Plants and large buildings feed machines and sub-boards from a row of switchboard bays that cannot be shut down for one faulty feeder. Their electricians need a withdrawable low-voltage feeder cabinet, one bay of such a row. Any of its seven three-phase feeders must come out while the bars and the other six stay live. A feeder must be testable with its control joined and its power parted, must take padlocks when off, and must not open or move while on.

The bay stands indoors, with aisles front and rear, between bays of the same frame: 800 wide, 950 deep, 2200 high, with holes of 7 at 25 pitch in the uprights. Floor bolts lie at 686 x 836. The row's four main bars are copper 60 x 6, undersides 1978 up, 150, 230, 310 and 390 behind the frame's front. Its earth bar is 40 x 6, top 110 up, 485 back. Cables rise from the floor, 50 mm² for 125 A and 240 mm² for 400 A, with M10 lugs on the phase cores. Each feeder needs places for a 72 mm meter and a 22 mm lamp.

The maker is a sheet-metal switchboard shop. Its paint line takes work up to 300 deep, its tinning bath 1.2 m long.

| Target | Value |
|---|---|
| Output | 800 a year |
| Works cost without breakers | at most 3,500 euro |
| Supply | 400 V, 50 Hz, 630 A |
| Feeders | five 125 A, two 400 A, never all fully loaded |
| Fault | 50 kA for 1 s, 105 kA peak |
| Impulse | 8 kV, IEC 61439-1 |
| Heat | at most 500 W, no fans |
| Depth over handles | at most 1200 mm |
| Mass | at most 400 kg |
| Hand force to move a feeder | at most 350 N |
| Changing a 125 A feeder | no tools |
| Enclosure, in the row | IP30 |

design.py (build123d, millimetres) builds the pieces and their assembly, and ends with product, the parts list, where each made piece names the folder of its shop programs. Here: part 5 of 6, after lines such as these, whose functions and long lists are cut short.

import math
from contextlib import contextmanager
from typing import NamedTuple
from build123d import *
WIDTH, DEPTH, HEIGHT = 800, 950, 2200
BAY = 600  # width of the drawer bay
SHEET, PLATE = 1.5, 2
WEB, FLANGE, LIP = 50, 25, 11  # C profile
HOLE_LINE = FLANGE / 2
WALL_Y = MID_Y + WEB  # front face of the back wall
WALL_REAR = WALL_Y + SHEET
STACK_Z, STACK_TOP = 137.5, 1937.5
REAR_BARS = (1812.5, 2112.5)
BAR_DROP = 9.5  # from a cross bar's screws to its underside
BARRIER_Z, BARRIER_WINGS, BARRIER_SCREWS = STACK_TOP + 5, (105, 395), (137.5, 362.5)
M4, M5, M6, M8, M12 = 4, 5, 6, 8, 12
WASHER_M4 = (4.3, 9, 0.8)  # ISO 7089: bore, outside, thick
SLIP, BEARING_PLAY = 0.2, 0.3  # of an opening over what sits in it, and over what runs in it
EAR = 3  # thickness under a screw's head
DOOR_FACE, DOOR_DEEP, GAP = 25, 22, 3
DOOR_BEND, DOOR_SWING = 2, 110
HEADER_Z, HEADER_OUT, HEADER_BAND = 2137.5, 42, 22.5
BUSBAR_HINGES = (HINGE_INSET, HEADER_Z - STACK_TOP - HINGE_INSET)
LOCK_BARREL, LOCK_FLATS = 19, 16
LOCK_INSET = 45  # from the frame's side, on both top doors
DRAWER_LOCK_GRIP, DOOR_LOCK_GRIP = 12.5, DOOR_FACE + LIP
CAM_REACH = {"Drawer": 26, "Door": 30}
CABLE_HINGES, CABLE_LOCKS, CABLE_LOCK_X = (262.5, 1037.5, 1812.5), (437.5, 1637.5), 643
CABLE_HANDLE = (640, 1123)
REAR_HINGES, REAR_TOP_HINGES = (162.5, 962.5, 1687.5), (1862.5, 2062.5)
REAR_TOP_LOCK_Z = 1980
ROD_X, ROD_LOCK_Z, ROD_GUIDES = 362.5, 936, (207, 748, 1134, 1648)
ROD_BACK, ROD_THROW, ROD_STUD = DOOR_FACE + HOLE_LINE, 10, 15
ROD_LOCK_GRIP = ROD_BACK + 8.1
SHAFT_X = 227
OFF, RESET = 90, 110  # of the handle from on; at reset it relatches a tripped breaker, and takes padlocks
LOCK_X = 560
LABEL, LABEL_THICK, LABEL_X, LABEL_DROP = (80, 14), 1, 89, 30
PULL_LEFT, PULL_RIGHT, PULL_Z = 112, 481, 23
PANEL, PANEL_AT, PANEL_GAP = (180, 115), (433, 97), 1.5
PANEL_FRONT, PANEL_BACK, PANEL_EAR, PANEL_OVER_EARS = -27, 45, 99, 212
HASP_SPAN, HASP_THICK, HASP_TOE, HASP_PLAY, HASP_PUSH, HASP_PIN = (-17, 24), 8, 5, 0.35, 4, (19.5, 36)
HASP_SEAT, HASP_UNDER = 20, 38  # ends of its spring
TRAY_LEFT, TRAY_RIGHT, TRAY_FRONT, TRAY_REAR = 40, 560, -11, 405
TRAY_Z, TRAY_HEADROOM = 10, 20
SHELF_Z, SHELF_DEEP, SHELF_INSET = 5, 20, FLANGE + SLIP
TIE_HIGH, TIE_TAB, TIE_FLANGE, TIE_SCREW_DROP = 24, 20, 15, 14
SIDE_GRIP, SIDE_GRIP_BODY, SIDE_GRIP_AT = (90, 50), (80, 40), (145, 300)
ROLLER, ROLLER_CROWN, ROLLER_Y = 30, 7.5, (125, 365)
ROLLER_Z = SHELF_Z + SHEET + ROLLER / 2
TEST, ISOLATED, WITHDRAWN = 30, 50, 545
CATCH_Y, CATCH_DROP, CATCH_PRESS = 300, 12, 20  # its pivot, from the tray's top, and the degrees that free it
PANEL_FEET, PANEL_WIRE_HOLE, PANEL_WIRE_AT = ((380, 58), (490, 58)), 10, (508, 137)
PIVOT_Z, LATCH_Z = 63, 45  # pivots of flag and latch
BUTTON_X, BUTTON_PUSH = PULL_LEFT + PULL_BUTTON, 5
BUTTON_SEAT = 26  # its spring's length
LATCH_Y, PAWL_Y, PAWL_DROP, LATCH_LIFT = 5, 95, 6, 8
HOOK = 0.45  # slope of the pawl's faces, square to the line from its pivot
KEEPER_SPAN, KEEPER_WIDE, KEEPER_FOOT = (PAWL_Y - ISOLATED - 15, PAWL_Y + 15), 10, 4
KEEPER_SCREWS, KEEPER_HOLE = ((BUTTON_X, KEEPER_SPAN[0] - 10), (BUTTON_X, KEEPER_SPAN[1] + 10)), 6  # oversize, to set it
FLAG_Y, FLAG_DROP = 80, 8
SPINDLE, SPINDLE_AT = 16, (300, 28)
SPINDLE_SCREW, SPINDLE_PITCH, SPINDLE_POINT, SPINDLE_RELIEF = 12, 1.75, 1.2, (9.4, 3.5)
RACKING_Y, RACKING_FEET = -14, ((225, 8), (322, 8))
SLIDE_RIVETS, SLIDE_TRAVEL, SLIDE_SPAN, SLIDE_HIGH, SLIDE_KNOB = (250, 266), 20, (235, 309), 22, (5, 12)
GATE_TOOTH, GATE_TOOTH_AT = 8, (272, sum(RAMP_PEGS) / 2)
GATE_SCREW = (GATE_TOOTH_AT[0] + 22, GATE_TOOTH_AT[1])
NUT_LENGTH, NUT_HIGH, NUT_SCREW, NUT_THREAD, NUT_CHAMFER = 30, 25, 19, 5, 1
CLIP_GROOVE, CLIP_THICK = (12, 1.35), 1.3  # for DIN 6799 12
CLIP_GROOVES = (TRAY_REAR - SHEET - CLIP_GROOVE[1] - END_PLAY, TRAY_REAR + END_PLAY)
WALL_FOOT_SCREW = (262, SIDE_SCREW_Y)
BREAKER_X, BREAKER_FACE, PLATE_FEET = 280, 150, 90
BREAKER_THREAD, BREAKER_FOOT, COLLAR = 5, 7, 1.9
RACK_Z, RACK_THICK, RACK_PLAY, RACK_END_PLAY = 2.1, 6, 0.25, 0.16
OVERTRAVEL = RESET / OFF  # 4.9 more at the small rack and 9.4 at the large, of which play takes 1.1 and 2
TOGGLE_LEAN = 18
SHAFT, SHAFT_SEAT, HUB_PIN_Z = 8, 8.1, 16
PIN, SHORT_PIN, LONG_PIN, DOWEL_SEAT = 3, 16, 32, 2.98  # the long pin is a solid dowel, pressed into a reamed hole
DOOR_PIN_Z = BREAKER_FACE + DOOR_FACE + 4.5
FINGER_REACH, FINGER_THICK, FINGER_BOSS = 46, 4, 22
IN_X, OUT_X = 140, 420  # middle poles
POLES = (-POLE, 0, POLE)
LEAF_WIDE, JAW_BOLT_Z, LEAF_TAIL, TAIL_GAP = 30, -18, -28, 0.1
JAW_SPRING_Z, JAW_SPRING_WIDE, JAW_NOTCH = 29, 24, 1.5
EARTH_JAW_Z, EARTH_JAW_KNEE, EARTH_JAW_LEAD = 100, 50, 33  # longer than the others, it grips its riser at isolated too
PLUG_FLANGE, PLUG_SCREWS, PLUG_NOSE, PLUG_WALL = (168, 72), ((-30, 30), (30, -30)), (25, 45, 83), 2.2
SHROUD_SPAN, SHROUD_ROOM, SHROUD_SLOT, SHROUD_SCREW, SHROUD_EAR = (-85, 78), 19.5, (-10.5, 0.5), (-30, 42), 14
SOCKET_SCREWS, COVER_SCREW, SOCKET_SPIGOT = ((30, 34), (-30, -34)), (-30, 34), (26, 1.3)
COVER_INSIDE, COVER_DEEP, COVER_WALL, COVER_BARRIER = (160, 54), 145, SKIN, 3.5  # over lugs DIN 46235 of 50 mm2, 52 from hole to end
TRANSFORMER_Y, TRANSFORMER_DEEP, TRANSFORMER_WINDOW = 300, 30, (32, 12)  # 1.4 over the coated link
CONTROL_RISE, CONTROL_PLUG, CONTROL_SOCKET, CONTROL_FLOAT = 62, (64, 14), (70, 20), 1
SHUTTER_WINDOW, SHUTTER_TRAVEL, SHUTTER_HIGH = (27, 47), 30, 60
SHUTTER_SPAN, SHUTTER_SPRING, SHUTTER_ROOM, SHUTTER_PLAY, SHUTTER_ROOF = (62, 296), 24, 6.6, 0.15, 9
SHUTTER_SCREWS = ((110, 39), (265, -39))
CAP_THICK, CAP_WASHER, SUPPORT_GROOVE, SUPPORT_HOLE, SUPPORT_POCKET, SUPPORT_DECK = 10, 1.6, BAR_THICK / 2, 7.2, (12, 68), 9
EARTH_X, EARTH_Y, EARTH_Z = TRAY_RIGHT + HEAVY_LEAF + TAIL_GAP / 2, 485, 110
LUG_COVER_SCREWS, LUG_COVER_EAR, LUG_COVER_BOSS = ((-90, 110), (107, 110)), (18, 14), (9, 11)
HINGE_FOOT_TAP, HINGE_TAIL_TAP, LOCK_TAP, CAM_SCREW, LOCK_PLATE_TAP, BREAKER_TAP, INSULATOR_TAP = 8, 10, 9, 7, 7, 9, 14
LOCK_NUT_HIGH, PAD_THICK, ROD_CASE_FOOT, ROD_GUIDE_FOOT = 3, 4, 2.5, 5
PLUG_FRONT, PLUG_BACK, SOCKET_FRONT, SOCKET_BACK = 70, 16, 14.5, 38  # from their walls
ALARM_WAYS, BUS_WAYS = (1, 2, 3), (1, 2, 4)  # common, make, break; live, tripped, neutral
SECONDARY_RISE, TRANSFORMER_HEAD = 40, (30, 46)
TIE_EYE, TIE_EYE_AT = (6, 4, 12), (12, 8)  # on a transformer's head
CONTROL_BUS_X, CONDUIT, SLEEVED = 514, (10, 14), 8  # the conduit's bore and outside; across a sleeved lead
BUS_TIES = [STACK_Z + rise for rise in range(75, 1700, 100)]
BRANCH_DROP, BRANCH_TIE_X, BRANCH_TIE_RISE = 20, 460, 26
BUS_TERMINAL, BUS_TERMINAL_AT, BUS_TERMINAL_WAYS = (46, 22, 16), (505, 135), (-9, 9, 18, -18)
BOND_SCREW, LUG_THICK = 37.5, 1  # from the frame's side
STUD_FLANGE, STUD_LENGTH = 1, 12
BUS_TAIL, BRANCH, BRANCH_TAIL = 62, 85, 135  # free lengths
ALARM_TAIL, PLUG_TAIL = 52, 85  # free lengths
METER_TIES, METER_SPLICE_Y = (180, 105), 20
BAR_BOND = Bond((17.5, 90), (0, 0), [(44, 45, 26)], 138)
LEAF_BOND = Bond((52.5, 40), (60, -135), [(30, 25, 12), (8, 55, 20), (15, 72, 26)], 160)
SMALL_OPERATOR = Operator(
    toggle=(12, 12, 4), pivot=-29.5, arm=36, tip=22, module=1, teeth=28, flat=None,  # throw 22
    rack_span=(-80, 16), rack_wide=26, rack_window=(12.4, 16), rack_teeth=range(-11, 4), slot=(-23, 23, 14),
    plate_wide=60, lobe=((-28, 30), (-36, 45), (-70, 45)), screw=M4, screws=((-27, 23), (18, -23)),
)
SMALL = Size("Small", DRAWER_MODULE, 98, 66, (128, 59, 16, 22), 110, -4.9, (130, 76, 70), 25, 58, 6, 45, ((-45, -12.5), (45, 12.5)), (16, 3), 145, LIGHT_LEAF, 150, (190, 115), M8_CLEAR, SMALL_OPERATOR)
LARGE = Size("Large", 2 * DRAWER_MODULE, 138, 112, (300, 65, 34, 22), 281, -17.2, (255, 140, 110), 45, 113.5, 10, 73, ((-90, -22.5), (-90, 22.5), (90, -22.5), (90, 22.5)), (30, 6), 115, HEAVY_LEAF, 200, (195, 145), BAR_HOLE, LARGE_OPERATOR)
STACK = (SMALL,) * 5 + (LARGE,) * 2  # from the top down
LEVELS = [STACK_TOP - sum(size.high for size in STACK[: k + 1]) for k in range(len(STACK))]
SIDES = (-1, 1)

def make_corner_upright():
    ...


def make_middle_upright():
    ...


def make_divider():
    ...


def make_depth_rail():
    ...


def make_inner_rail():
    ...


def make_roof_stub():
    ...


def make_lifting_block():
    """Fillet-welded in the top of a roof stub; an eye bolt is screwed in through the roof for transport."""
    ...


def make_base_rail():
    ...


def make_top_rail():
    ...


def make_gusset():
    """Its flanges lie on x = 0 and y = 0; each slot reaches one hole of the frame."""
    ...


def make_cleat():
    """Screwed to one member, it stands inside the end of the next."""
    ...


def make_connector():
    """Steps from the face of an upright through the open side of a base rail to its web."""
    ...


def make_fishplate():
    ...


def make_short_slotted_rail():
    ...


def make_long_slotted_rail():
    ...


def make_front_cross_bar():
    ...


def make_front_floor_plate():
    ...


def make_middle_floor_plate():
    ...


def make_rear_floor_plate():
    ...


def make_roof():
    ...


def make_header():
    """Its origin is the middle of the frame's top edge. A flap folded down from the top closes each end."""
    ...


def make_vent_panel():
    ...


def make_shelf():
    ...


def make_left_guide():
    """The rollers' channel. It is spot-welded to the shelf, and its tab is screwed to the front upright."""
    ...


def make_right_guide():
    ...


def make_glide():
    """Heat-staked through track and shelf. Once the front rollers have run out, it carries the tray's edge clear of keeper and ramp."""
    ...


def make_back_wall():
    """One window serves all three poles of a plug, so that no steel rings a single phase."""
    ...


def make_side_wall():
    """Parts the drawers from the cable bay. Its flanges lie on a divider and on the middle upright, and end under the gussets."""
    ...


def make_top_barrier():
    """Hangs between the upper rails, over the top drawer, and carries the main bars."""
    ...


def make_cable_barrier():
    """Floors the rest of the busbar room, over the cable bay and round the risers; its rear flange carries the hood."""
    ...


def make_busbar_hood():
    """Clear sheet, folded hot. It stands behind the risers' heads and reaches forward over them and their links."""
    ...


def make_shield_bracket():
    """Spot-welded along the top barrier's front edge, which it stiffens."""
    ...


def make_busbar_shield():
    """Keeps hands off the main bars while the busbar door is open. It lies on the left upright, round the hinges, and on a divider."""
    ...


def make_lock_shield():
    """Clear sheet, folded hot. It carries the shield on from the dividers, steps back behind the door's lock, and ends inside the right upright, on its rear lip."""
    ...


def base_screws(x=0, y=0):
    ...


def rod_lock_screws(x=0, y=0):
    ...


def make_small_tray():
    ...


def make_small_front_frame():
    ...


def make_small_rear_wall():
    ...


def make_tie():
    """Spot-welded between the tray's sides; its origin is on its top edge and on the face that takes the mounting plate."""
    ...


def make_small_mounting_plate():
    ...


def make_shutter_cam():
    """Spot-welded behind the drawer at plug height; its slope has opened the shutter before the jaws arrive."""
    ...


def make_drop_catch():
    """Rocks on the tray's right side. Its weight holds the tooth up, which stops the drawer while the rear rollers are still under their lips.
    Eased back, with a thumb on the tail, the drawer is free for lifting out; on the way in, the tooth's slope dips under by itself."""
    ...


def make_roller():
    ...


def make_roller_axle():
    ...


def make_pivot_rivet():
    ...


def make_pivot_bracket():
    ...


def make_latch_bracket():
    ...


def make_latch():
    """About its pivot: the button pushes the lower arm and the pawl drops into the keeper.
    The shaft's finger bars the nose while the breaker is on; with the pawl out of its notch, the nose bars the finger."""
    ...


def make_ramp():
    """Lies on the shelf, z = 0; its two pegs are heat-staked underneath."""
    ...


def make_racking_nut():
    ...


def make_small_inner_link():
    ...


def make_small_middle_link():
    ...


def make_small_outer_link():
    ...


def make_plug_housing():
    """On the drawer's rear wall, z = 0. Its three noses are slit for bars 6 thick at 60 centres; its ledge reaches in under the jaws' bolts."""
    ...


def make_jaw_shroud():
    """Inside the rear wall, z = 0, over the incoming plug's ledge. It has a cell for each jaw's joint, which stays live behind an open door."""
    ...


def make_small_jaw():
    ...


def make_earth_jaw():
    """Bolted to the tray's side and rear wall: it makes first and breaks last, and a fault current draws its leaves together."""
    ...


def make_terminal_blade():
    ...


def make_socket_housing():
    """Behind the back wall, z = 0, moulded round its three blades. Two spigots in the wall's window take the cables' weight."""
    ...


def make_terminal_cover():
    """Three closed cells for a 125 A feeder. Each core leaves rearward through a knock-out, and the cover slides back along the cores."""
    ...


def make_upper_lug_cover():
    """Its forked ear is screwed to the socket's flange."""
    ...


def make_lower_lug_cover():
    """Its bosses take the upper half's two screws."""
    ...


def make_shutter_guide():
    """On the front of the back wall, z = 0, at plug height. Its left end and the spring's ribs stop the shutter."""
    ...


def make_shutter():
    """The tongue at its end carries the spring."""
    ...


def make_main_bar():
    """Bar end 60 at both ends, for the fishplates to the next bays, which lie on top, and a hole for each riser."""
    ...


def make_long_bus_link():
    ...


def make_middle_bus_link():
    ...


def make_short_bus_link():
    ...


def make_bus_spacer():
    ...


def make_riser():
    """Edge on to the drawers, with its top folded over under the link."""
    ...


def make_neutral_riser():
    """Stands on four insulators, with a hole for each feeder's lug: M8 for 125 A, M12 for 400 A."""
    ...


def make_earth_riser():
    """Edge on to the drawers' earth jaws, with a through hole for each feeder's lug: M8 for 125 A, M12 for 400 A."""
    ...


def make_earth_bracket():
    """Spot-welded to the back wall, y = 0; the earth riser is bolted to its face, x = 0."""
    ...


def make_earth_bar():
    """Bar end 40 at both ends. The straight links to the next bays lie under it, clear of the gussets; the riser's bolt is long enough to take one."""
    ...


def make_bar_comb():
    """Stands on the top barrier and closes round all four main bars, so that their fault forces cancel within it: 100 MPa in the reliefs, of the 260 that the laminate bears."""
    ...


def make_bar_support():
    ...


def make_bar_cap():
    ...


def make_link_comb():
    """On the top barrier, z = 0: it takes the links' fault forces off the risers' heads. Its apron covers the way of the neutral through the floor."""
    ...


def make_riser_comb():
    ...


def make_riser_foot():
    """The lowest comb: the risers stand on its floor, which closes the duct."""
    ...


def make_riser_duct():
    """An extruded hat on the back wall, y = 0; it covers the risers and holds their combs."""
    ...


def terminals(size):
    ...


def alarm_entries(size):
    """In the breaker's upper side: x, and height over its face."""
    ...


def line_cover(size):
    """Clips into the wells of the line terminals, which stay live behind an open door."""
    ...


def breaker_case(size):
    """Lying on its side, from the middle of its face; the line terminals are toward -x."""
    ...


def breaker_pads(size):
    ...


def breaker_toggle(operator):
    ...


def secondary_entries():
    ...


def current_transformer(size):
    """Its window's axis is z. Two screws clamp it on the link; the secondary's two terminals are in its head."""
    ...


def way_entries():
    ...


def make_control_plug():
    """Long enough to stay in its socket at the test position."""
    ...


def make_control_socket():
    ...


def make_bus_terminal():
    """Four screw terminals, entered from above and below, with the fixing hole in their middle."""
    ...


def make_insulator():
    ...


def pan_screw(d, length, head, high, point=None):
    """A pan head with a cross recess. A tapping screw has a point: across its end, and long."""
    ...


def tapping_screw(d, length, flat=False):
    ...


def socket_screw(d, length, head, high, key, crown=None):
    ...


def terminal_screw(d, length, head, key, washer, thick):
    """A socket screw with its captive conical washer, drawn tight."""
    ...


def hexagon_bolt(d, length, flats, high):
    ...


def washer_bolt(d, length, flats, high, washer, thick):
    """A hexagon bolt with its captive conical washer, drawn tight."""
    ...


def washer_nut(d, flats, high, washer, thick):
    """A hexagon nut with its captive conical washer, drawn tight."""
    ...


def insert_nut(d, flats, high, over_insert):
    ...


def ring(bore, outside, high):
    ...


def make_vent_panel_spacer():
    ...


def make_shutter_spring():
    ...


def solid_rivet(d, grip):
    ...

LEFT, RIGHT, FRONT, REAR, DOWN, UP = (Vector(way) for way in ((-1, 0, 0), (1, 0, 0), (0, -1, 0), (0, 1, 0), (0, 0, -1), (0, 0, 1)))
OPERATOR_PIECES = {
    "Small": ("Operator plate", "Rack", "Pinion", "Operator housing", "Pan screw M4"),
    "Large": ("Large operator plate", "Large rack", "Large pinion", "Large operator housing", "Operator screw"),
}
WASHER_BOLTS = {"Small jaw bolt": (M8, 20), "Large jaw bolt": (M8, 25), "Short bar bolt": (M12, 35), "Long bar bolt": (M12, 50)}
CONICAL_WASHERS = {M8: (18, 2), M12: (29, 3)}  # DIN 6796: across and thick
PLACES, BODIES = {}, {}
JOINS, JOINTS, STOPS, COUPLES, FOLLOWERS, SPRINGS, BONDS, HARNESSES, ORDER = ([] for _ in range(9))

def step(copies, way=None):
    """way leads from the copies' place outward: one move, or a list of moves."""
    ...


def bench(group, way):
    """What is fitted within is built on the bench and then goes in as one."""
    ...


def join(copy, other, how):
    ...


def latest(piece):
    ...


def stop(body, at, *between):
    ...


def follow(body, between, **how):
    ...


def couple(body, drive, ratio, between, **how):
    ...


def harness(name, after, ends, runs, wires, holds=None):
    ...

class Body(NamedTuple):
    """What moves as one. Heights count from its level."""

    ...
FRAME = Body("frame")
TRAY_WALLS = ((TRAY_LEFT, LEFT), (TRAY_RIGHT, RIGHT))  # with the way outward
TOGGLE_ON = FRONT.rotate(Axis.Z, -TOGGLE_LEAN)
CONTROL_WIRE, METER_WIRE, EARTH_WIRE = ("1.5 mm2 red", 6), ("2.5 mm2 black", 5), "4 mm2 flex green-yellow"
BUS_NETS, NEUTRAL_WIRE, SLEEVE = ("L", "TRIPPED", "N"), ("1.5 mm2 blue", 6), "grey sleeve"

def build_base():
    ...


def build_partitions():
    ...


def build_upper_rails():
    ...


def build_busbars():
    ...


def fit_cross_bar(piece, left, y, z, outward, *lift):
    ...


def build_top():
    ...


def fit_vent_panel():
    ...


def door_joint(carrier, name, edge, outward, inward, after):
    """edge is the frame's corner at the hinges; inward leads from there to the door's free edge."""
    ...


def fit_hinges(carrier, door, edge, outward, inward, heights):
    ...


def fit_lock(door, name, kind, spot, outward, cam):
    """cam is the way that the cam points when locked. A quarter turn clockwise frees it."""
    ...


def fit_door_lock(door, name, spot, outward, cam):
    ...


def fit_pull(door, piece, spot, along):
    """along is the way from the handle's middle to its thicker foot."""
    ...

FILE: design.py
@contextmanager
def hung(piece, edge, outward, inward, hinges, ledge, after, *lift):
    """A door of the frame: fitted out on the bench, hooked in, and screwed on from inside the upright.
    ledge: the height of the face that takes its earth lead, the way that face looks, and the lead."""
    door = door_joint(FRAME, piece.lower(), edge, outward, inward, after)
    height, facing, bond = ledge
    seat = Vector(*edge[:2], height) + inward * BOND_SCREW - outward * HOLE_LINE
    weld = seat + inward * bond.stud[0] + facing * bond.stud[1] + outward * (HOLE_LINE + DOOR_FACE - SHEET)
    with bench(door.name, [*lift, -inward * 12, outward * 100]):
        door.put(piece, None, Vector(edge) + outward * DOOR_FACE, outward)
        stud = door.put("Earth stud", -outward * 30, weld, -outward)
        join(stud, door.main, "weld")
        yield door
        fit_hinges(FRAME, door, edge, outward, inward, hinges)
        door.put("Earth nut", -outward * 30, weld - outward * (STUD_FLANGE + LUG_THICK), -outward)
    FRAME.screws("Hinge screw", [Vector(edge) + inward * HOLE_LINE - outward * PLATE + UP * z for z in hinges], -outward, -outward * 15, inward * 40, UP * 30 - outward * 150)
    BONDS.append((door, stud, weld, seat, outward, inward, facing, bond))


def earth_door(door, stud, weld, seat, outward, inward, facing, bond):
    """The lead comes with the door; its slack lies in the shut door."""
    (screw,) = FRAME.screws("Frame screw", [seat + facing * LUG_THICK], facing, facing * 60, -outward * 150)
    off_frame, off_door = (way.rotate(Axis((0, 0, 0), way.cross(inward)), turn) for way, turn in zip((outward, -facing), bond.lug_turns))
    ends = {"frame": FRAME.lug(screw, seat, off_frame, facing) | {"after": screw}, "door": door.lug(stud, weld - outward * STUD_FLANGE, off_door, -outward)}
    slack = FRAME.via(*(seat + inward * along + facing * away + outward * out for along, away, out in bond.slack))
    harness(f"Earth lead of {door.name}", stud, ends, [["frame", bond.length, *slack, "door"]], [["PE", "frame.1", "door.1", EARTH_WIRE]])


def fit_rod_lock(door):
    middle = Vector(ROD_X, DEPTH + DOOR_FACE, ROD_LOCK_Z)
    handle = door.joint("rod lock", "hinge", middle, REAR, 90, holds_by=["Rod lock plate-1", "Rod lock handle-1"])
    guides = [Vector(middle.X, middle.Y, z) for z in sorted(ROD_GUIDES, key=lambda z: abs(z - ROD_LOCK_Z))]
    with bench("rod lock", FRONT * 60):
        gear = [door.copy("Rod lock case", middle, REAR), handle.copy("Rod lock pinion", middle, REAR)]
        for piece, way in (("Upper rod", UP), ("Lower rod", DOWN)):
            rod = door.joint(piece.lower(), "slide", middle + FRONT * ROD_BACK, -way, ROD_THROW)
            gear.append(rod.copy(piece, middle + FRONT * ROD_BACK, way))
            couple(rod, handle, ROD_THROW / 90, [gear[-1], gear[1]], unit=True)
        step(gear)
        for spot in guides:
            door.put("Rod guide", (spot - middle).normalized() * 750, spot, REAR)
    door.row("Nut M4", [spot + RIGHT * ROD_STUD + FRONT * (SHEET + ROD_GUIDE_FOOT) for spot in guides], FRONT, 10)
    step([door.copy("Rod lock plate", middle, REAR), handle.copy("Rod lock handle", middle, REAR)], REAR * 60)
    door.screws("Pan screw M4", [middle + Vector(-x, -SHEET - ROD_CASE_FOOT, z) for x, z in rod_lock_screws()], FRONT)
    handle.put("Door lock cam", FRONT * 10, middle + FRONT * ROD_LOCK_GRIP, REAR, DOWN)


def build_doors():
    front, rear = -DOOR_FACE, DEPTH + DOOR_FACE
    front_bar, upper_bar = ((z - BAR_DROP, DOWN, BAR_BOND) for z in (STACK_TOP, REAR_BARS[1]))
    base_rail = (WEB, UP, LEAF_BOND)
    with hung("Busbar door", (0, 0, STACK_TOP), FRONT, RIGHT, BUSBAR_HINGES, (BARRIER_Z, UP, BAR_BOND), {"busbar lock": 90}) as door:
        fit_door_lock(door, "busbar lock", (WIDTH - LOCK_INSET, front, (STACK_TOP + HEADER_Z) / 2), FRONT, RIGHT)

    locks = {f"cable lock {number}": z for number, z in enumerate(CABLE_LOCKS, 1)}
    with hung("Cable door", (WIDTH, 0, 0), FRONT, LEFT, CABLE_HINGES, front_bar, dict.fromkeys(locks, 90)) as door:
        fit_pull(door, "Pull handle", (CABLE_HANDLE[0], front, CABLE_HANDLE[1]), DOWN)
        for name, z in locks.items():
            fit_door_lock(door, name, (CABLE_LOCK_X, front, z), FRONT, LEFT)

    with hung("Rear right door", (WIDTH, DEPTH, 0), REAR, LEFT, REAR_HINGES, base_rail, {"rod lock": 90, "rear left door": DOOR_SWING}) as door:
        join(door.put("Meeting strip", FRONT * 40, (WIDTH, rear, 0), REAR), door.main, "weld")

    with hung("Rear left door", (0, DEPTH, 0), REAR, RIGHT, REAR_HINGES, base_rail, {"rod lock": 90}, UP * ROD_THROW) as door:
        for z in ROD_GUIDES:
            join(door.put("Guide stud", REAR * 15, (ROD_X + ROD_STUD, rear, z), FRONT), door.main, "press")
        fit_rod_lock(door)

    for z, way in zip(REAR_BARS, (UP, DOWN)):
        fit_cross_bar("Rear cross bar", 0, DEPTH, z, REAR, way * 40)
    with hung("Rear top door", (WIDTH, DEPTH, 0), REAR, LEFT, REAR_TOP_HINGES, upper_bar, {"rear top lock": 90}) as door:
        fit_door_lock(door, "rear top lock", (LOCK_INSET, rear, REAR_TOP_LOCK_Z), REAR, LEFT)
    for bond in BONDS:
        earth_door(*bond)


def build_compartment(number, size, bay, shelf):
    """The fixed half of a feeder: shutter, outgoing socket, control socket, and the ramp for the flag."""
    shutter = bay.joint(f"shutter {number}", "slide", (IN_X, WALL_Y, size.plug_z), LEFT, SHUTTER_TRAVEL)
    wall = (0, WALL_Y, size.plug_z)
    with bench(shutter.name, FRONT * 480):
        guide = bay.put("Shutter guide", None, wall, FRONT)
        with bench(f"sprung shutter {number}", REAR * 15):
            stop(shutter, SHUTTER_TRAVEL, shutter.put("Shutter", None, wall, FRONT), guide)
            bay.spring("Shutter spring", RIGHT * 25, (SHUTTER_SPAN[1] + SHUTTER_SPRING, WALL_Y - SHUTTER_ROOM / 2, size.plug_z), LEFT, SHUTTER_SPRING, shutter)
    bay.screws("Short tapping screw", [(x, WALL_Y - EAR, size.plug_z + z) for x, z in SHUTTER_SCREWS], FRONT)

    socket = Vector(OUT_X, WALL_REAR, size.plug_z)
    with bench(f"socket {number}", REAR * 30):
        blades = bay.row("Terminal blade", [socket + RIGHT * x for x in POLES], REAR, 10)
        housing = bay.put("Socket housing", FRONT * 100, socket, REAR)
        for blade in blades:
            join(housing, blade, "overmould")
    bay.screws("Short tapping screw", [socket + Vector(-x, EAR, z) for x, z in SOCKET_SCREWS], REAR)
    join(bay.put("Control socket", FRONT * 60, socket + UP * CONTROL_RISE, REAR), "Back wall-1", "snap")
    ramp = bay.put("Ramp", UP * 10, (size.ramp_x, 0, SHELF_Z))
    join(ramp, shelf, "stake")
    nut = None
    if size is LARGE:
        nut = bay.put("Racking nut", FRONT * 20, (SPINDLE_AT[0], WALL_Y, SPINDLE_AT[1]), FRONT)
        bay.screws("Pan screw M5", [(SPINDLE_AT[0] + side * NUT_SCREW, WALL_REAR, SPINDLE_AT[1]) for side in SIDES], REAR)
    return number, size, bay, shelf, shutter, ramp, nut


def fit_terminal_cover(number, size, bay):
    socket = Vector(OUT_X, WALL_REAR, size.plug_z)
    if size is SMALL:
        bay.put("Terminal cover", REAR * 110, socket, REAR)
    else:
        with bench(f"lug cover {number}", REAR * 110):
            bay.put("Lower lug cover", None, socket)
            bay.put("Upper lug cover", UP * 30, socket)
            bay.screws("Long tapping screw", [socket + Vector(x, y, COVER_WALL) for x, y in LUG_COVER_SCREWS], UP)
    bay.screws("Long tapping screw", [socket + Vector(-COVER_SCREW[0], EAR + COVER_WALL, COVER_SCREW[1])], REAR)


def fit_control_bus(compartments):
    """Looped from socket to socket: in a slit conduit up the back wall, and sleeved on each branch."""
    (x, z), back, line = BUS_TERMINAL_AT, WALL_REAR + SOCKET_BACK, (CONTROL_BUS_X, WALL_REAR + CONDUIT[1] / 2)
    block = FRAME.put("Bus terminal", [REAR * 10, LEFT * 30, REAR * 100], (x, WALL_REAR, z), REAR)
    (screw,) = FRAME.screws("Short tapping screw", [(x, WALL_REAR + EAR, z)], REAR, REAR * 20)
    entries = {pin: Vector(x + along, WALL_REAR + BUS_TERMINAL[2] / 2, z + BUS_TERMINAL[1] / 2) for pin, along in zip(BUS_WAYS, BUS_TERMINAL_WAYS)}
    ends, branch_ties, branches, wires = {"terminal": FRAME.ferrules(block, entries, UP)}, {}, [], []
    holds = {f"tie {number}": FRAME.tie("Back wall-1", (*line, height), UP) for number, height in enumerate(BUS_TIES, 1)}
    for number, size, bay, *_ in compartments[::-1]:
        source, tee, tie, socket, height = list(ends)[-1], f"tee {number}", f"branch tie {number}", f"socket {number}", size.plug_z + CONTROL_RISE
        holds[tee] = {"at": list(bay.point((*line, height - BRANCH_DROP))), "along": list(UP)}
        branch_ties[tie] = bay.tie("Back wall-1", (BRANCH_TIE_X, WALL_REAR + SLEEVED / 2, height + BRANCH_TIE_RISE), LEFT)
        ends[socket] = bay.ferrules(f"Control socket-{number}", ways(BUS_WAYS, back, size), REAR)
        branches.append({"via": [tee, BRANCH, tie, BRANCH_TAIL, *bay.via((OUT_X, back + 25, height + 18)), socket], "cover": SLEEVE})
        wires += [[net, f"{source}.{way}", f"{socket}.{way}", *(NEUTRAL_WIRE if net == "N" else CONTROL_WIRE)] for net, way in zip(BUS_NETS, BUS_WAYS)]
    upward = sorted((hold["at"][2], name) for name, hold in holds.items())
    trunk = ["terminal", BUS_TAIL, upward[0][1]]
    for (below, _), (above, name) in zip(upward, upward[1:]):
        trunk += [above - below, name]
    harness("Control bus", screw, ends, [{"via": trunk, "cover": f"conduit {CONDUIT[0]}"}, *branches], wires, holds | branch_ties)


def fit_pivoted(drawer, tray, name, piece, holder, pivot, swing):
    """A plate 2 thick that rocks on a shoulder rivet."""
    body, face = drawer.joint(name, "hinge", pivot, RIGHT, swing), Vector(pivot) + LEFT * SLIP / 2
    with bench(name, UP * 400):
        bracket = drawer.put(holder, None, face)
        plate = body.put(piece, RIGHT * 30, pivot)
        join(drawer.put("Pivot rivet", RIGHT * 10, face, RIGHT), bracket, "stake")
    join(bracket, tray, "weld")
    return body, plate


def fit_running_gear(number, size, drawer, tray):
    for x, outward in TRAY_WALLS:
        axles = [(x, y, ROLLER_Z) for y in ROLLER_Y]
        drawer.row("Roller", axles, outward, 10)
        for axle in drawer.row("Roller axle", axles, outward, 20):
            join(axle, tray, "stake")
        if size is LARGE:
            join(drawer.put("Side grip", outward * 25, (x, *SIDE_GRIP_AT), outward), tray, "snap")
    pivot = Vector(TRAY_RIGHT, CATCH_Y, size.top - CATCH_DROP)
    catch = drawer.joint(f"catch {number}", "hinge", pivot, RIGHT, CATCH_PRESS)
    plate = catch.put("Drop catch", RIGHT * 20, pivot + RIGHT * SLIP / 2)
    join(drawer.put("Pivot rivet", RIGHT * 10, pivot, RIGHT), tray, "stake")
    for angle in (0, CATCH_PRESS):
        stop(catch, angle, plate, tray)


def fit_rear_wall(number, size, drawer):
    with bench(f"rear wall {number}", REAR * 40):
        wall = drawer.put(f"{size.name} rear wall", None)
        cam = drawer.put("Shutter cam", REAR * 10, (0, TRAY_REAR, size.plug_z))
        join(cam, wall, "weld")
    for x, outward in TRAY_WALLS:
        drawer.screws("Short tapping screw", [(x, y, z) for y, z in size.wall_screws], outward)
    return cam


def fit_breaker(number, size, drawer):
    face = Vector(BREAKER_X, BREAKER_FACE, size.plug_z)
    pivot = face + FRONT * size.operator.pivot
    toggle = drawer.joint(f"toggle {number}", "hinge", pivot, UP, 2 * TOGGLE_LEAN * OVERTRAVEL)
    with bench(f"breaker {number}", REAR * 300):
        drawer.put(f"{size.name} mounting plate", None)
        lever = toggle.copy(f"{size.name} breaker toggle", pivot, TOGGLE_ON)
        step([drawer.copy(f"{size.name} breaker case", face, FRONT), drawer.copy(f"{size.name} breaker terminals", face, FRONT), lever], FRONT * 20)
        JOINTS[-1]["holds_by"] = [latest(f"{size.name} breaker case"), lever]  # its spring, past centre, also holds rack, shaft and handle
        drawer.screws("Breaker screw", [(BREAKER_X + x, size.plate_y - BREAKER_FOOT, size.plug_z + z) for x, z in size.fixings], FRONT)
        links = []
        for outward, facing in ((RIGHT, UP), (LEFT, DOWN)):
            links += [drawer.put(f"{size.name} {link} link", outward * 150, (BREAKER_X, 0, size.plug_z), facing) for link in ("inner", "middle", "outer")]
        drawer.row(f"{size.name} terminal screw", [face + Vector(x, size.pad_depth - size.link[1], z) for x, z in terminals(size)], FRONT, size.pad_depth)
        join(drawer.put(f"{size.name} line cover", LEFT * 40, face, FRONT), latest(f"{size.name} breaker case"), "snap")
        transformer = drawer.put(f"{size.name} transformer", REAR * 120, (size.transformer_x, TRANSFORMER_Y, size.plug_z), REAR)
        join(transformer, links[1], "clamp")
    drawer.screws("Short tapping screw", [(x, y, TRAY_Z) for x, y in size.plate_feet], DOWN)
    return toggle


def fit_plugs(number, size, drawer):
    grip, from_above = 2 * size.jaw_tail + size.link[1], [FRONT * 16, UP * size.high]
    for middle, outward, kind in ((IN_X, LEFT, "incoming"), (OUT_X, RIGHT, "outgoing")):
        plug = Vector(middle, TRAY_REAR, size.plug_z)
        drawer.put("Plug housing", REAR * 50, plug, REAR)
        drawer.screws("Short tapping screw", [plug + Vector(-x, EAR, z) for x, z in PLUG_SCREWS], REAR)
        poles = [plug + RIGHT * x for x in POLES]
        for phase, pole in enumerate(poles, 1):
            if size is SMALL:
                drawer.put("Small jaw", REAR * 120, pole, REAR)
            else:
                with bench(f"{kind} jaw L{phase} of drawer {number}", REAR * 120):
                    leaves = drawer.put("Large jaw", None, pole, REAR)
                    join(drawer.put("Heavy jaw spring", UP * 30, pole + REAR * JAW_SPRING_Z, REAR), leaves, "snap")
        seats = [pole + REAR * JAW_BOLT_Z - outward * size.jaw_tail for pole in poles]
        drawer.bolts(f"{size.name} jaw bolt", seats, -outward, grip, from_above, from_above)
    drawer.put("Jaw shroud", [FRONT * 6, UP * 45, FRONT * 40, UP * size.high], (IN_X, TRAY_REAR - SHEET, size.plug_z), FRONT)
    drawer.screws("Short tapping screw", [(IN_X + SHROUD_SCREW[0], TRAY_REAR - SHEET - EAR, size.plug_z + SHROUD_SCREW[1])], FRONT)
    drawer.put("Earth jaw", RIGHT * 20, (EARTH_X, TRAY_REAR, EARTH_JAW_Z), REAR)
    drawer.bolts("Small jaw bolt", [(EARTH_X + LARGE.jaw_tail, TRAY_REAR + JAW_BOLT_Z, EARTH_JAW_Z)], RIGHT, 2 * (LARGE.jaw_tail + SHEET), from_above)
    control = Vector(OUT_X, TRAY_REAR, size.plug_z + CONTROL_RISE)
    join(drawer.put("Control plug", REAR * 30, control, REAR), latest(f"{size.name} rear wall"), "snap")


def ways(numbers, y, size):
    """The entries of a control plug or socket, counted from the left."""
    return {number: Vector(OUT_X + way_entries()[number - 1][0], y, size.plug_z + CONTROL_RISE) for number in numbers}


def wire_drawer(number, size, drawer):
    """The breaker's alarm contact goes to the control plug."""
    plug, transformer, back = latest("Control plug"), latest(f"{size.name} transformer"), TRAY_REAR - PLUG_BACK
    (x, z), edge = size.alarm_tie, BREAKER_X + size.case[0] / 2
    contact = {pin: Vector(BREAKER_X + along, BREAKER_FACE - over, size.plug_z + size.case[1] / 2) for pin, (along, over) in zip(ALARM_WAYS, alarm_entries(size))}
    ends = {"contact": drawer.ferrules(latest(f"{size.name} breaker case"), contact, UP), "plug": drawer.ferrules(plug, ways(ALARM_WAYS, back, size), FRONT)}
    eye = Vector(size.transformer_x - TIE_EYE_AT[0], TRANSFORMER_Y + TIE_EYE_AT[1], size.plug_z + TRANSFORMER_HEAD[1] + TIE_EYE[1])
    holds = {
        "plate tie": drawer.tie(latest(f"{size.name} mounting plate"), (x, size.plate_y - SLEEVED / 2, z), RIGHT),
        "transformer tie": drawer.tie(transformer, eye + UP * SLEEVED / 2, REAR),
    }
    round_the_plate = drawer.via((edge + 15, size.plate_y + 20, z))
    runs = [{"via": ["contact", ALARM_TAIL, "plate tie", size.alarm_lead, *round_the_plate, "transformer tie", PLUG_TAIL, "plug"], "cover": SLEEVE}]
    wires = [[net, f"contact.{way}", f"plug.{way}", *CONTROL_WIRE] for net, way in zip((*BUS_NETS[:2], f"HEALTHY {number}"), ALARM_WAYS)]
    harness(f"Alarm lead {number}", plug, ends, runs, wires, holds)


def wire_meter(number, size, drawer):
    """The transformer's secondary stays within the drawer. Its lead ends in the instrument panel, closed by a crimp until an ammeter takes its place."""
    secondary = {f"S{pin}": Vector(size.transformer_x + along, TRANSFORMER_Y, size.plug_z + over) for pin, (along, over) in enumerate(secondary_entries(), 1)}
    (x, z), wall = PANEL_WIRE_AT, TRAY_RIGHT - SHEET - SLEEVED / 2
    crimp = {"by": "splice", "body": drawer.name, "at": list(drawer.point((x, METER_SPLICE_Y, z))), "along": list(REAR)}
    ends = {"transformer": drawer.ferrules(latest(f"{size.name} transformer"), secondary, FRONT), "crimp": crimp}
    holds = {name: drawer.tie(drawer.main, (wall, y, size.meter_tie_z), FRONT) for name, y in zip(("rear tie", "front tie"), METER_TIES)}
    over_the_links, to_the_hole = drawer.via((size.transformer_x + 60, TRANSFORMER_Y - 65, size.meter_tie_z - 15), (x, PANEL_BACK + 15, z))
    runs = [{"via": ["transformer", size.meter_lead[0], over_the_links, "rear tie", METER_TIES[0] - METER_TIES[1], "front tie", size.meter_lead[1], to_the_hole, "crimp"], "cover": SLEEVE}]
    wires = [[f"CT{number}", f"transformer.{pin}", "crimp.1", *METER_WIRE] for pin in secondary]
    harness(f"Transformer lead {number}", latest("Panel bracket"), ends, runs, wires, holds)


def fit_operator(number, size, drawer):
    face, operator = Vector(BREAKER_X, BREAKER_FACE, size.plug_z), size.operator
    hub, window = Vector(SHAFT_X, BREAKER_FACE, size.shaft_z), face + Vector(-operator.travel / 2, -RACK_Z, 0)
    plate, rack, pinion, housing, screw = OPERATOR_PIECES[size.name]
    over_centre = [latest(f"{size.name} breaker {part}") for part in ("case", "toggle")]
    shaft = drawer.joint(f"shaft {number}", "hinge", (SHAFT_X, -DOOR_FACE, size.shaft_z), FRONT, RESET, holds_by=over_centre)
    slider = drawer.joint(f"rack {number}", "slide", window, RIGHT, operator.travel * OVERTRAVEL)
    drawer.put(plate, FRONT * 40, face, FRONT)
    slider.put(rack, [FRONT * 4.5, TOGGLE_ON * 40], window, FRONT)
    couple(slider, shaft, operator.travel / OFF, [slider.main, shaft.put(pinion, FRONT * 40, hub, FRONT)])
    drawer.put(housing, FRONT * 40, face, FRONT)
    drawer.screws(screw, [face + Vector(x, -PLATE - EAR, z) for x, z in operator.screws], FRONT, FRONT * 40, UP * size.high)
    drawer.put("Panel bracket", UP * size.high)
    drawer.screws("Short tapping screw", [(x, y, TRAY_Z) for x, y in PANEL_FEET], DOWN)
    wire_meter(number, size, drawer)
    with bench(shaft.name, FRONT * 200):
        bar = shaft.put("Shaft", None, hub, FRONT)
        join(shaft.put("Interlock finger", FRONT * 50, (SHAFT_X, size.finger_y + FINGER_THICK, size.shaft_z), FRONT, UP if size is LARGE else DOWN), bar, "weld")
    join(shaft.put("Short pin", UP * 20, hub + Vector(0, -HUB_PIN_Z, SHORT_PIN / 2)), bar, "press")
    return shaft, slider, bar


def fit_racking(number, drawer):
    x, z = SPINDLE_AT
    slide = drawer.joint(f"crank slide {number}", "slide", (x, RACKING_Y, z), LEFT, SLIDE_TRAVEL, after={f"handle {number}": OFF})
    spindle = drawer.joint(f"spindle {number}", "hinge", (x, 0, z), FRONT, 0)
    del JOINTS[-1]["range"]
    with bench(slide.name, FRONT * 120):
        bracket = drawer.put("Racking bracket", None)
        plate = slide.put("Crank slide", FRONT * 120)
        rivets = drawer.row("Pivot rivet", [(rivet, RACKING_Y, z) for rivet in SLIDE_RIVETS], FRONT, 10)
    for rivet, end in zip(rivets, (0, SLIDE_TRAVEL)):
        join(rivet, bracket, "stake")
        stop(slide, end, plate, rivet)
    drawer.screws("Short tapping screw", [(*spot, TRAY_Z) for spot in (*RACKING_FEET, WALL_FOOT_SCREW)], DOWN)
    screw = spindle.put("Racking spindle", REAR * 560, (x, 0, z), REAR)
    for y in (CLIP_GROOVES[0] + CLIP_GROOVE[1] - CLIP_THICK, CLIP_GROOVES[1]):
        spindle.put("Spindle clip", UP * 25, (x, y, z), REAR, LEFT)
    return spindle, screw


def fit_handle(number, size, door):
    middle = Vector(SHAFT_X, -DOOR_FACE, size.shaft_z)
    handle = door.joint(f"handle {number}", "hinge", middle, FRONT, RESET)
    hasp = handle.joint(f"hasp {number}", "slide", middle, REAR, HASP_PUSH, after={handle.name: RESET})
    with bench(handle.name, FRONT * 30):
        base = door.put("Handle base", None, middle, FRONT)
        lever = handle.put(f"{size.name} lever", FRONT * 30, middle, FRONT)
        coupling = handle.put("Shaft coupling", REAR * 25, middle, FRONT)
        handle.spring("Hasp spring", FRONT * 40, middle + FRONT * HASP_SEAT, FRONT, HASP_UNDER - HASP_SEAT, hasp)
        plate = hasp.put("Hasp", FRONT * 45, middle, RIGHT, FRONT)
        pin = handle.put("Hasp pin", LEFT * 20, middle + Vector(SHORT_PIN / 2, -HASP_PIN[1], HASP_PIN[0]), RIGHT)
    door.screws("Short tapping screw", [(x, SHEET - DOOR_FACE, z) for x, z in base_screws(SHAFT_X, size.shaft_z)], REAR, REAR * 30)
    for copy in (coupling, pin):
        join(copy, lever, "press")
    for angle, push in ((0, 0), (RESET, HASP_PUSH)):
        stop(handle, angle, lever, base)
        stop(hasp, push, plate, pin)
    return coupling


def fit_button(number, door):
    spot = Vector(BUTTON_X, -DOOR_FACE, PULL_Z)
    button = door.joint(f"button {number}", "slide", spot, REAR, BUTTON_PUSH, after={f"handle {number}": OFF})
    door.spring("Button spring", FRONT * 50, spot, FRONT, BUTTON_SEAT, button)
    with bench(button.name, FRONT * 70):
        stem = button.put("Button stem", None, spot, FRONT)
        join(button.put("Release button", FRONT * 30, spot, FRONT), stem, "overmould")
    button.put("Button clip", UP * 15, spot + REAR * SHEET, REAR, LEFT)
    return stem


def fit_drawer_door(number, size, drawer):
    locks = {f"lock {number}{letter}": z for letter, z in zip("ab", size.locks)}
    door = door_joint(drawer, f"door {number}", (0, 0, 0), FRONT, RIGHT, dict.fromkeys((f"handle {number}", *locks), 90))
    with bench(door.name, FRONT * 60):
        leaf = door.put(f"{size.name} door", None, FRONT * DOOR_FACE, FRONT)
        foot = fit_hinges(drawer, door, (0, 0, 0), FRONT, RIGHT, size.hinges)
        fit_pull(door, "Release handle" if size is SMALL else "Pull handle", (PULL_LEFT, -DOOR_FACE, PULL_Z), RIGHT)
        fit_pull(door, "Pull handle", (PULL_RIGHT, -DOOR_FACE, PULL_Z), LEFT)
        join(door.put("Label", FRONT * 10, (LABEL_X, -DOOR_FACE, size.high - LABEL_DROP), FRONT), leaf, "glue")
        join(door.put("Window pane", FRONT * 10, (size.window[0], -DOOR_FACE, size.window[1]), FRONT), leaf, "glue")
        plugs = {z: fit_lock(door, name, "Drawer", (LOCK_X, -DOOR_FACE, z), FRONT, DOWN) for name, z in locks.items()}
    drawer.screws("Hinge tail screw", [(TRAY_LEFT + SHEET + PLATE, y, z) for y, z in size.hinge_screws], RIGHT, REAR * 20)
    for z, plug in plugs.items():
        plug.put("Drawer lock cam", [REAR * 7.5, RIGHT * 20, REAR * 12, RIGHT * 40], (LOCK_X, DRAWER_LOCK_GRIP - DOOR_FACE, z), FRONT, RIGHT)
    stop(drawer, 0, foot, "Corner upright-1")
    return door


def build_drawer(number, size, bay, shelf, shutter, ramp, nut):
    """It moves only with its breaker off."""
    release = {f"button {number}": BUTTON_PUSH} if size is SMALL else {f"crank slide {number}": SLIDE_TRAVEL}
    release[f"catch {number}"] = CATCH_PRESS  # it runs on four rollers, then on two and the glides, until the catch stops it
    drawer = bay.joint(f"drawer {number}", "slide", (BAY / 2, 0, ROLLER_Z), FRONT, WITHDRAWN, comes_out=True, after={f"handle {number}": OFF, **release})
    with bench(drawer.name, FRONT * (WITHDRAWN + 60)):
        tray = drawer.put(f"{size.name} tray", None)
        join(drawer.put("Tie", UP * 40, (BAY, size.plate_y, size.top), UP, FRONT), tray, "weld")
        flag, vane = fit_pivoted(drawer, tray, f"flag {number}", f"{size.name} flag", "Pivot bracket", (size.flag_x, FLAG_Y, PIVOT_Z), FLAG_DROP)
        if size is SMALL:
            latch, pawl = fit_pivoted(drawer, tray, f"latch {number}", "Latch", "Latch bracket", (BUTTON_X - PLATE / 2, LATCH_Y, LATCH_Z), LATCH_LIFT)
        join(drawer.put(f"{size.name} front frame", FRONT * 60), tray, "weld")
        fit_running_gear(number, size, drawer, tray)
        toggle = fit_breaker(number, size, drawer)
        drawer.screws("Short tapping screw", [(BREAKER_X, size.plate_y + PLATE, size.top - TIE_SCREW_DROP)], REAR)
        cam = fit_rear_wall(number, size, drawer)
        fit_plugs(number, size, drawer)
        wire_drawer(number, size, drawer)
        if size is LARGE:
            spindle, screw = fit_racking(number, drawer)
            couple(spindle, drawer, 360 / SPINDLE_PITCH, [screw, nut])  # the crank drives the drawer, and only to just past isolated, where the thread leaves the nut
        shaft, slider, bar = fit_operator(number, size, drawer)
        drawer.put("Instrument panel", FRONT * 80, (PANEL_AT[0], PANEL_BACK, PANEL_AT[1]), FRONT)
        drawer.screws("Short tapping screw", [(PANEL_AT[0] + side * PANEL_EAR, PANEL_BACK - EAR, PANEL_AT[1]) for side in SIDES], FRONT)
        door = fit_drawer_door(number, size, drawer)
        pin = shaft.put("Long pin", UP * 25, (SHAFT_X, BREAKER_FACE - DOOR_PIN_Z, size.shaft_z + LONG_PIN / 2))
        join(pin, bar, "press")
        coupling = fit_handle(number, size, door)
        if size is SMALL:
            follow(latch, [pawl, fit_button(number, door)], toward=-1)
    if size is SMALL:  # from now on it goes in with its button pressed
        bay.put("Keeper", [(DOWN + FRONT * HOOK) * 5, DOWN * 35], (BUTTON_X, 0, SHELF_Z))
        bay.screws("Short tapping screw", [(x, y, SHELF_Z - SHEET - KEEPER_FOOT) for x, y in KEEPER_SCREWS], DOWN, DOWN * 30)
    else:  # or with its crank slide open
        bay.put("Gate keeper", DOWN * 40, (*GATE_TOOTH_AT, SHELF_Z))
        bay.screws("Short tapping screw", [(*GATE_SCREW, SHELF_Z - SHEET - KEEPER_FOOT)], DOWN, DOWN * 30)
    follow(shaft, [pin, coupling], pushed=True)
    couple(toggle, slider, 2 * TOGGLE_LEAN / size.operator.travel, [toggle.main, slider.main])  # the rack's window carries the toggle, which turns by a sine
    follow(flag, [vane, ramp], toward=1)
    follow(shutter, [shutter.main, cam], toward=1)


def lay_out():
    build_base()
    shelves = build_partitions()
    build_upper_rails()
    compartments = [build_compartment(number, size, Body(FRAME.name, level), shelves[level]) for number, (size, level) in enumerate(zip(STACK, LEVELS), 1)]
    build_busbars()
    for compartment in compartments:
        fit_terminal_cover(*compartment[:3])
    fit_control_bus(compartments)
    build_top()
    for compartment in compartments:
        build_drawer(*compartment)
    fit_vent_panel()
    build_doors()


def copies(piece, shape):
    return [place * shape for place in PLACES[piece]]


def made(material, finish, *names, **words):
    return {name: {"folder": name.lower().replace(" ", "_"), "material": material, "finish": finish, **words} for name in names}


def unit(name, material, finish, grams, *threads):
    return {"bought": name, "material": material, "finish": finish, "grams": grams, **({"threads": list(threads)} if threads else {})}


def thread(d, start, end, male=False, pitch=None):
    return {"male": male, "d": d, "pitch": pitch or {4: 0.7, 5: 0.8, 6: 1, 8: 1.25, 10: 1.5, 12: 1.75}[d], "from": list(start), "to": list(end)}


def breaker(size, name, case_grams, terminal_grams, toggle_grams):
    return {
        f"{size.name} breaker case": unit(name, "BMC", "#3a3c40 plastic", case_grams, *(thread(size.operator.screw, (x, y, 0), (x, y, -BREAKER_TAP)) for x, y in size.operator.screws)),
        f"{size.name} breaker terminals": unit(name, "copper", "copper", terminal_grams, *(thread(size.terminal_screw, (x, y, -size.pad_depth), (x, y, -size.pad_depth - PAD_THICK)) for x, y in terminals(size))),
        f"{size.name} breaker toggle": unit(name, "PA6-GF30", BLACK, toggle_grams),
    }


def sprung_bolts(d, nut_high, nut_grams, bolt_grams):
    washer = CONICAL_WASHERS[d][1]
    pieces = {f"Nut M{d}": unit(f"hexagon nut M{d}, class 8, with captive conical washer", "bolt steel 23MnB4", "zinc steel", nut_grams, thread(d, (0, 0, washer), (0, 0, washer + nut_high)))}
    for piece, grams in bolt_grams.items():
        length = WASHER_BOLTS[piece][1]
        pieces[piece] = unit(f"hexagon bolt M{d} x {length}, 8.8, with captive conical washer, DIN 6900-5", "bolt steel 23MnB4", "zinc steel", grams, thread(d, (0, 0, 0), (0, 0, washer - length), True))
    return pieces


def lock(kind, grip, grams):
    name = f"quarter-turn lock 19 x 16, double bit, grip {grip}"
    return {
        f"{kind} lock body": unit(name, "zinc", BLACK_PAINT, grams, thread(LOCK_BARREL, (0, 0, 0), (0, 0, 0.1 - grip), True, 1)),
        f"{kind} lock plug": unit(name, "zinc", BLACK_PAINT, grams / 2, thread(M5, (0, 0, -grip), (0, 0, LOCK_TAP - grip))),
        f"{kind} lock cam": unit(f"lock cam {CAM_REACH[kind]} with screw M5", "steel DC01", "zinc steel", 11, thread(M5, (0, 0, 0), (0, 0, CAM_SCREW), True)),
    }


GREY, SLATE, BLACK_PAINT = "#d6dcdf paint", "#525b68 paint", "#17181a paint"
EPOXY = "#c4551f epoxy"  # insulates the drawers' links; their ends are tinned and masked
BLACK, RED, BLUE, NATURAL = "#1b1c1e plastic", "#d8321e plastic", "#1c2f96 plastic", "#e8e6dc plastic"

if __name__ == "__main__":
    lay_out()
    assembly = Compound(children=[
        *copies("Depth rail", make_depth_rail()),  # Depth rail
        *copies("Corner upright", make_corner_upright()),  # Corner upright
        *copies("Cleat", make_cleat()),  # Cleat
        *copies("Frame screw", tapping_screw(6.3, 13)),  # Frame screw
        *copies("Cleat screw", tapping_screw(4.8, 9.5)),  # Cleat screw
        *copies("Middle upright", make_middle_upright()),  # Middle upright
        *copies("Gusset", make_gusset()),  # Gusset
        *copies("Base rail", make_base_rail()),  # Base rail
        *copies("Front floor plate", make_front_floor_plate()),  # Front floor plate
        *copies("Rear floor plate", make_rear_floor_plate()),  # Rear floor plate
        *copies("Connector", make_connector()),  # Connector
        *copies("Base screw", tapping_screw(6.3, 9.5, flat=True)),  # Base screw
        *copies("Divider", make_divider()),  # Divider
        *copies("Shelf", make_shelf()),  # Shelf
        *copies("Left guide", make_left_guide()),  # Left guide
        *copies("Right guide", make_right_guide()),  # Right guide
        *copies("Glide", make_glide()),  # Glide
        *copies("Back wall", make_back_wall()),  # Back wall
        *copies("Middle floor plate", make_middle_floor_plate()),  # Middle floor plate
        *copies("Inner rail", make_inner_rail()),  # Inner rail
        *copies("Side wall", make_side_wall()),  # Side wall
        *copies("Top barrier", make_top_barrier()),  # Top barrier
        *copies("Shield bracket", make_shield_bracket()),  # Shield bracket
        *copies("Shutter guide", make_shutter_guide()),  # Shutter guide
        *copies("Shutter", make_shutter()),  # Shutter
        *copies("Shutter spring", make_shutter_spring()),  # Shutter spring
        *copies("Short tapping screw", tapping_screw(4.2, 9.5)),  # Short tapping screw
        *copies("Terminal blade", make_terminal_blade()),  # Terminal blade
        *copies("Socket housing", make_socket_housing()),  # Socket housing
        *copies("Terminal cover", make_terminal_cover()),  # Terminal cover
        *copies("Upper lug cover", make_upper_lug_cover()),  # Upper lug cover
        *copies("Lower lug cover", make_lower_lug_cover()),  # Lower lug cover
        *copies("Long tapping screw", tapping_screw(4.2, 13)),  # Long tapping screw

        *copies("Control socket", make_control_socket()),  # Control socket
        *copies("Ramp", make_ramp()),  # Ramp
        *copies("Racking nut", make_racking_nut()),  # Racking nut
        *copies("Pan screw M5", pan_screw(5, 10, 9.5, 3.7)),  # Pan screw M5
        *copies("Riser comb", make_riser_comb()),  # Riser comb
        *copies("Riser foot", make_riser_foot()),  # Riser foot
        *copies("Riser", make_riser()),  # Riser
        *copies("Riser duct", make_riser_duct()),  # Riser duct
        *copies("Bar comb", make_bar_comb()),  # Bar comb
        *copies("Comb screw", pan_screw(5, 16, 9.5, 3.7)),  # Comb screw
        *copies("Bar support", make_bar_support()),  # Bar support
        *copies("Main bar", make_main_bar()),  # Main bar
        *copies("Bar cap", make_bar_cap()),  # Bar cap
        *copies("Clamp screw", terminal_screw(6, 65, 10, 5, 12, CAP_WASHER)),  # Clamp screw
        *copies("Nut M6", insert_nut(6, 10, 5.2, 7)),  # Nut M6
        *copies("Bus spacer", make_bus_spacer()),  # Bus spacer
        *copies("Long bus link", make_long_bus_link()),  # Long bus link
        *copies("Middle bus link", make_middle_bus_link()),  # Middle bus link
        *copies("Short bus link", make_short_bus_link()),  # Short bus link
        *copies("Long bar bolt", washer_bolt(*WASHER_BOLTS["Long bar bolt"], 18, 7.5, *CONICAL_WASHERS[M12])),  # Long bar bolt
        *copies("Nut M12", washer_nut(M12, 18, 10.8, *CONICAL_WASHERS[M12])),  # Nut M12
        *copies("Short bar bolt", washer_bolt(*WASHER_BOLTS["Short bar bolt"], 18, 7.5, *CONICAL_WASHERS[M12])),  # Short bar bolt
        *copies("Insulator", make_insulator()),  # Insulator
        *copies("Neutral riser", make_neutral_riser()),  # Neutral riser
        *copies("Insulator bolt", hexagon_bolt(8, 16, 13, 5.3)),  # Insulator bolt
        *copies("Earth riser", make_earth_riser()),  # Earth riser
        *copies("Earth bar", make_earth_bar()),  # Earth bar
        *copies("Earth bar bolt", hexagon_bolt(6, 16, 10, 4)),  # Earth bar bolt
        *copies("Earth bracket", make_earth_bracket()),  # Earth bracket
        *copies("Link comb", make_link_comb()),  # Link comb
        *copies("Cable barrier", make_cable_barrier()),  # Cable barrier
        *copies("Busbar hood", make_busbar_hood()),  # Busbar hood
        *copies("Bus terminal", make_bus_terminal()),  # Bus terminal
        *copies("Top rail", make_top_rail()),  # Top rail
        *copies("Fishplate", make_fishplate()),  # Fishplate
        *copies("Roof stub", make_roof_stub()),  # Roof stub
        *copies("Lifting block", make_lifting_block()),  # Lifting block
        *copies("Stub rivet", solid_rivet(5, 4)),  # Stub rivet
        *copies("Front cross bar", make_front_cross_bar()),  # Front cross bar
        *copies("Busbar shield", make_busbar_shield()),  # Busbar shield
        *copies("Lock shield", make_lock_shield()),  # Lock shield
        *copies("Cross bar washer", ring(*WASHER_M4)),  # Cross bar washer
        *copies("Cross bar screw", socket_screw(4, 5, 7.6, 2.2, 2.5, 3.1)),  # Cross bar screw
        *copies("Short slotted rail", make_short_slotted_rail()),  # Short slotted rail
        *copies("Long slotted rail", make_long_slotted_rail()),  # Long slotted rail
        *copies("Roof", make_roof()),  # Roof
        *copies("Header", make_header()),  # Header
        *copies("Vent panel spacer", make_vent_panel_spacer()),  # Vent panel spacer
        *copies("Vent panel", make_vent_panel()),  # Vent panel
        *copies("Vent panel screw", tapping_screw(6.3, 32)),  # Vent panel screw
        *copies("Small tray", make_small_tray()),  # Small tray
        *copies("Small front frame", make_small_front_frame()),  # Small front frame
        *copies("Roller", make_roller()),  # Roller
        *copies("Roller axle", make_roller_axle()),  # Roller axle
        *copies("Drop catch", make_drop_catch()),  # Drop catch
        *copies("Earth jaw", make_earth_jaw()),  # Earth jaw
        *copies("Small mounting plate", make_small_mounting_plate()),  # Small mounting plate
        *copies("Small breaker toggle", breaker_toggle(SMALL_OPERATOR)),  # Small breaker toggle
        *copies("Small breaker case", breaker_case(SMALL)),  # Small breaker case
        *copies("Small breaker terminals", breaker_pads(SMALL)),  # Small breaker terminals
        *copies("Breaker screw", socket_screw(5, 12, 8.5, 5, 4)),  # Breaker screw
        *copies("Small inner link", make_small_inner_link()),  # Small inner link
        *copies("Small middle link", make_small_middle_link()),  # Small middle link
        *copies("Small outer link", make_small_outer_link()),  # Small outer link
        *copies("Small terminal screw", terminal_screw(6, 12, 10, 5, 14, 1.5)),  # Small terminal screw
        *copies("Small line cover", line_cover(SMALL)),  # Small line cover
        *copies("Small transformer", current_transformer(SMALL)),  # Small transformer
        *copies("Tie", make_tie()),  # Tie
        *copies("Small rear wall", make_small_rear_wall()),  # Small rear wall
        *copies("Shutter cam", make_shutter_cam()),  # Shutter cam
        *copies("Plug housing", make_plug_housing()),  # Plug housing
        *copies("Small jaw", make_small_jaw()),  # Small jaw
        *copies("Jaw shroud", make_jaw_shroud()),  # Jaw shroud
        *copies("Small jaw bolt", washer_bolt(*WASHER_BOLTS["Small jaw bolt"], 13, 5.3, *CONICAL_WASHERS[M8])),  # Small jaw bolt
        *copies("Nut M8", washer_nut(M8, 13, 6.8, *CONICAL_WASHERS[M8])),  # Nut M8
        *copies("Control plug", make_control_plug()),  # Control plug
        *copies("Pivot bracket", make_pivot_bracket()),  # Pivot bracket
        *copies("Latch bracket", make_latch_bracket()),  # Latch bracket
        *copies("Latch", make_latch()),  # Latch
        *copies("Pivot rivet", make_pivot_rivet()),  # Pivot rivet
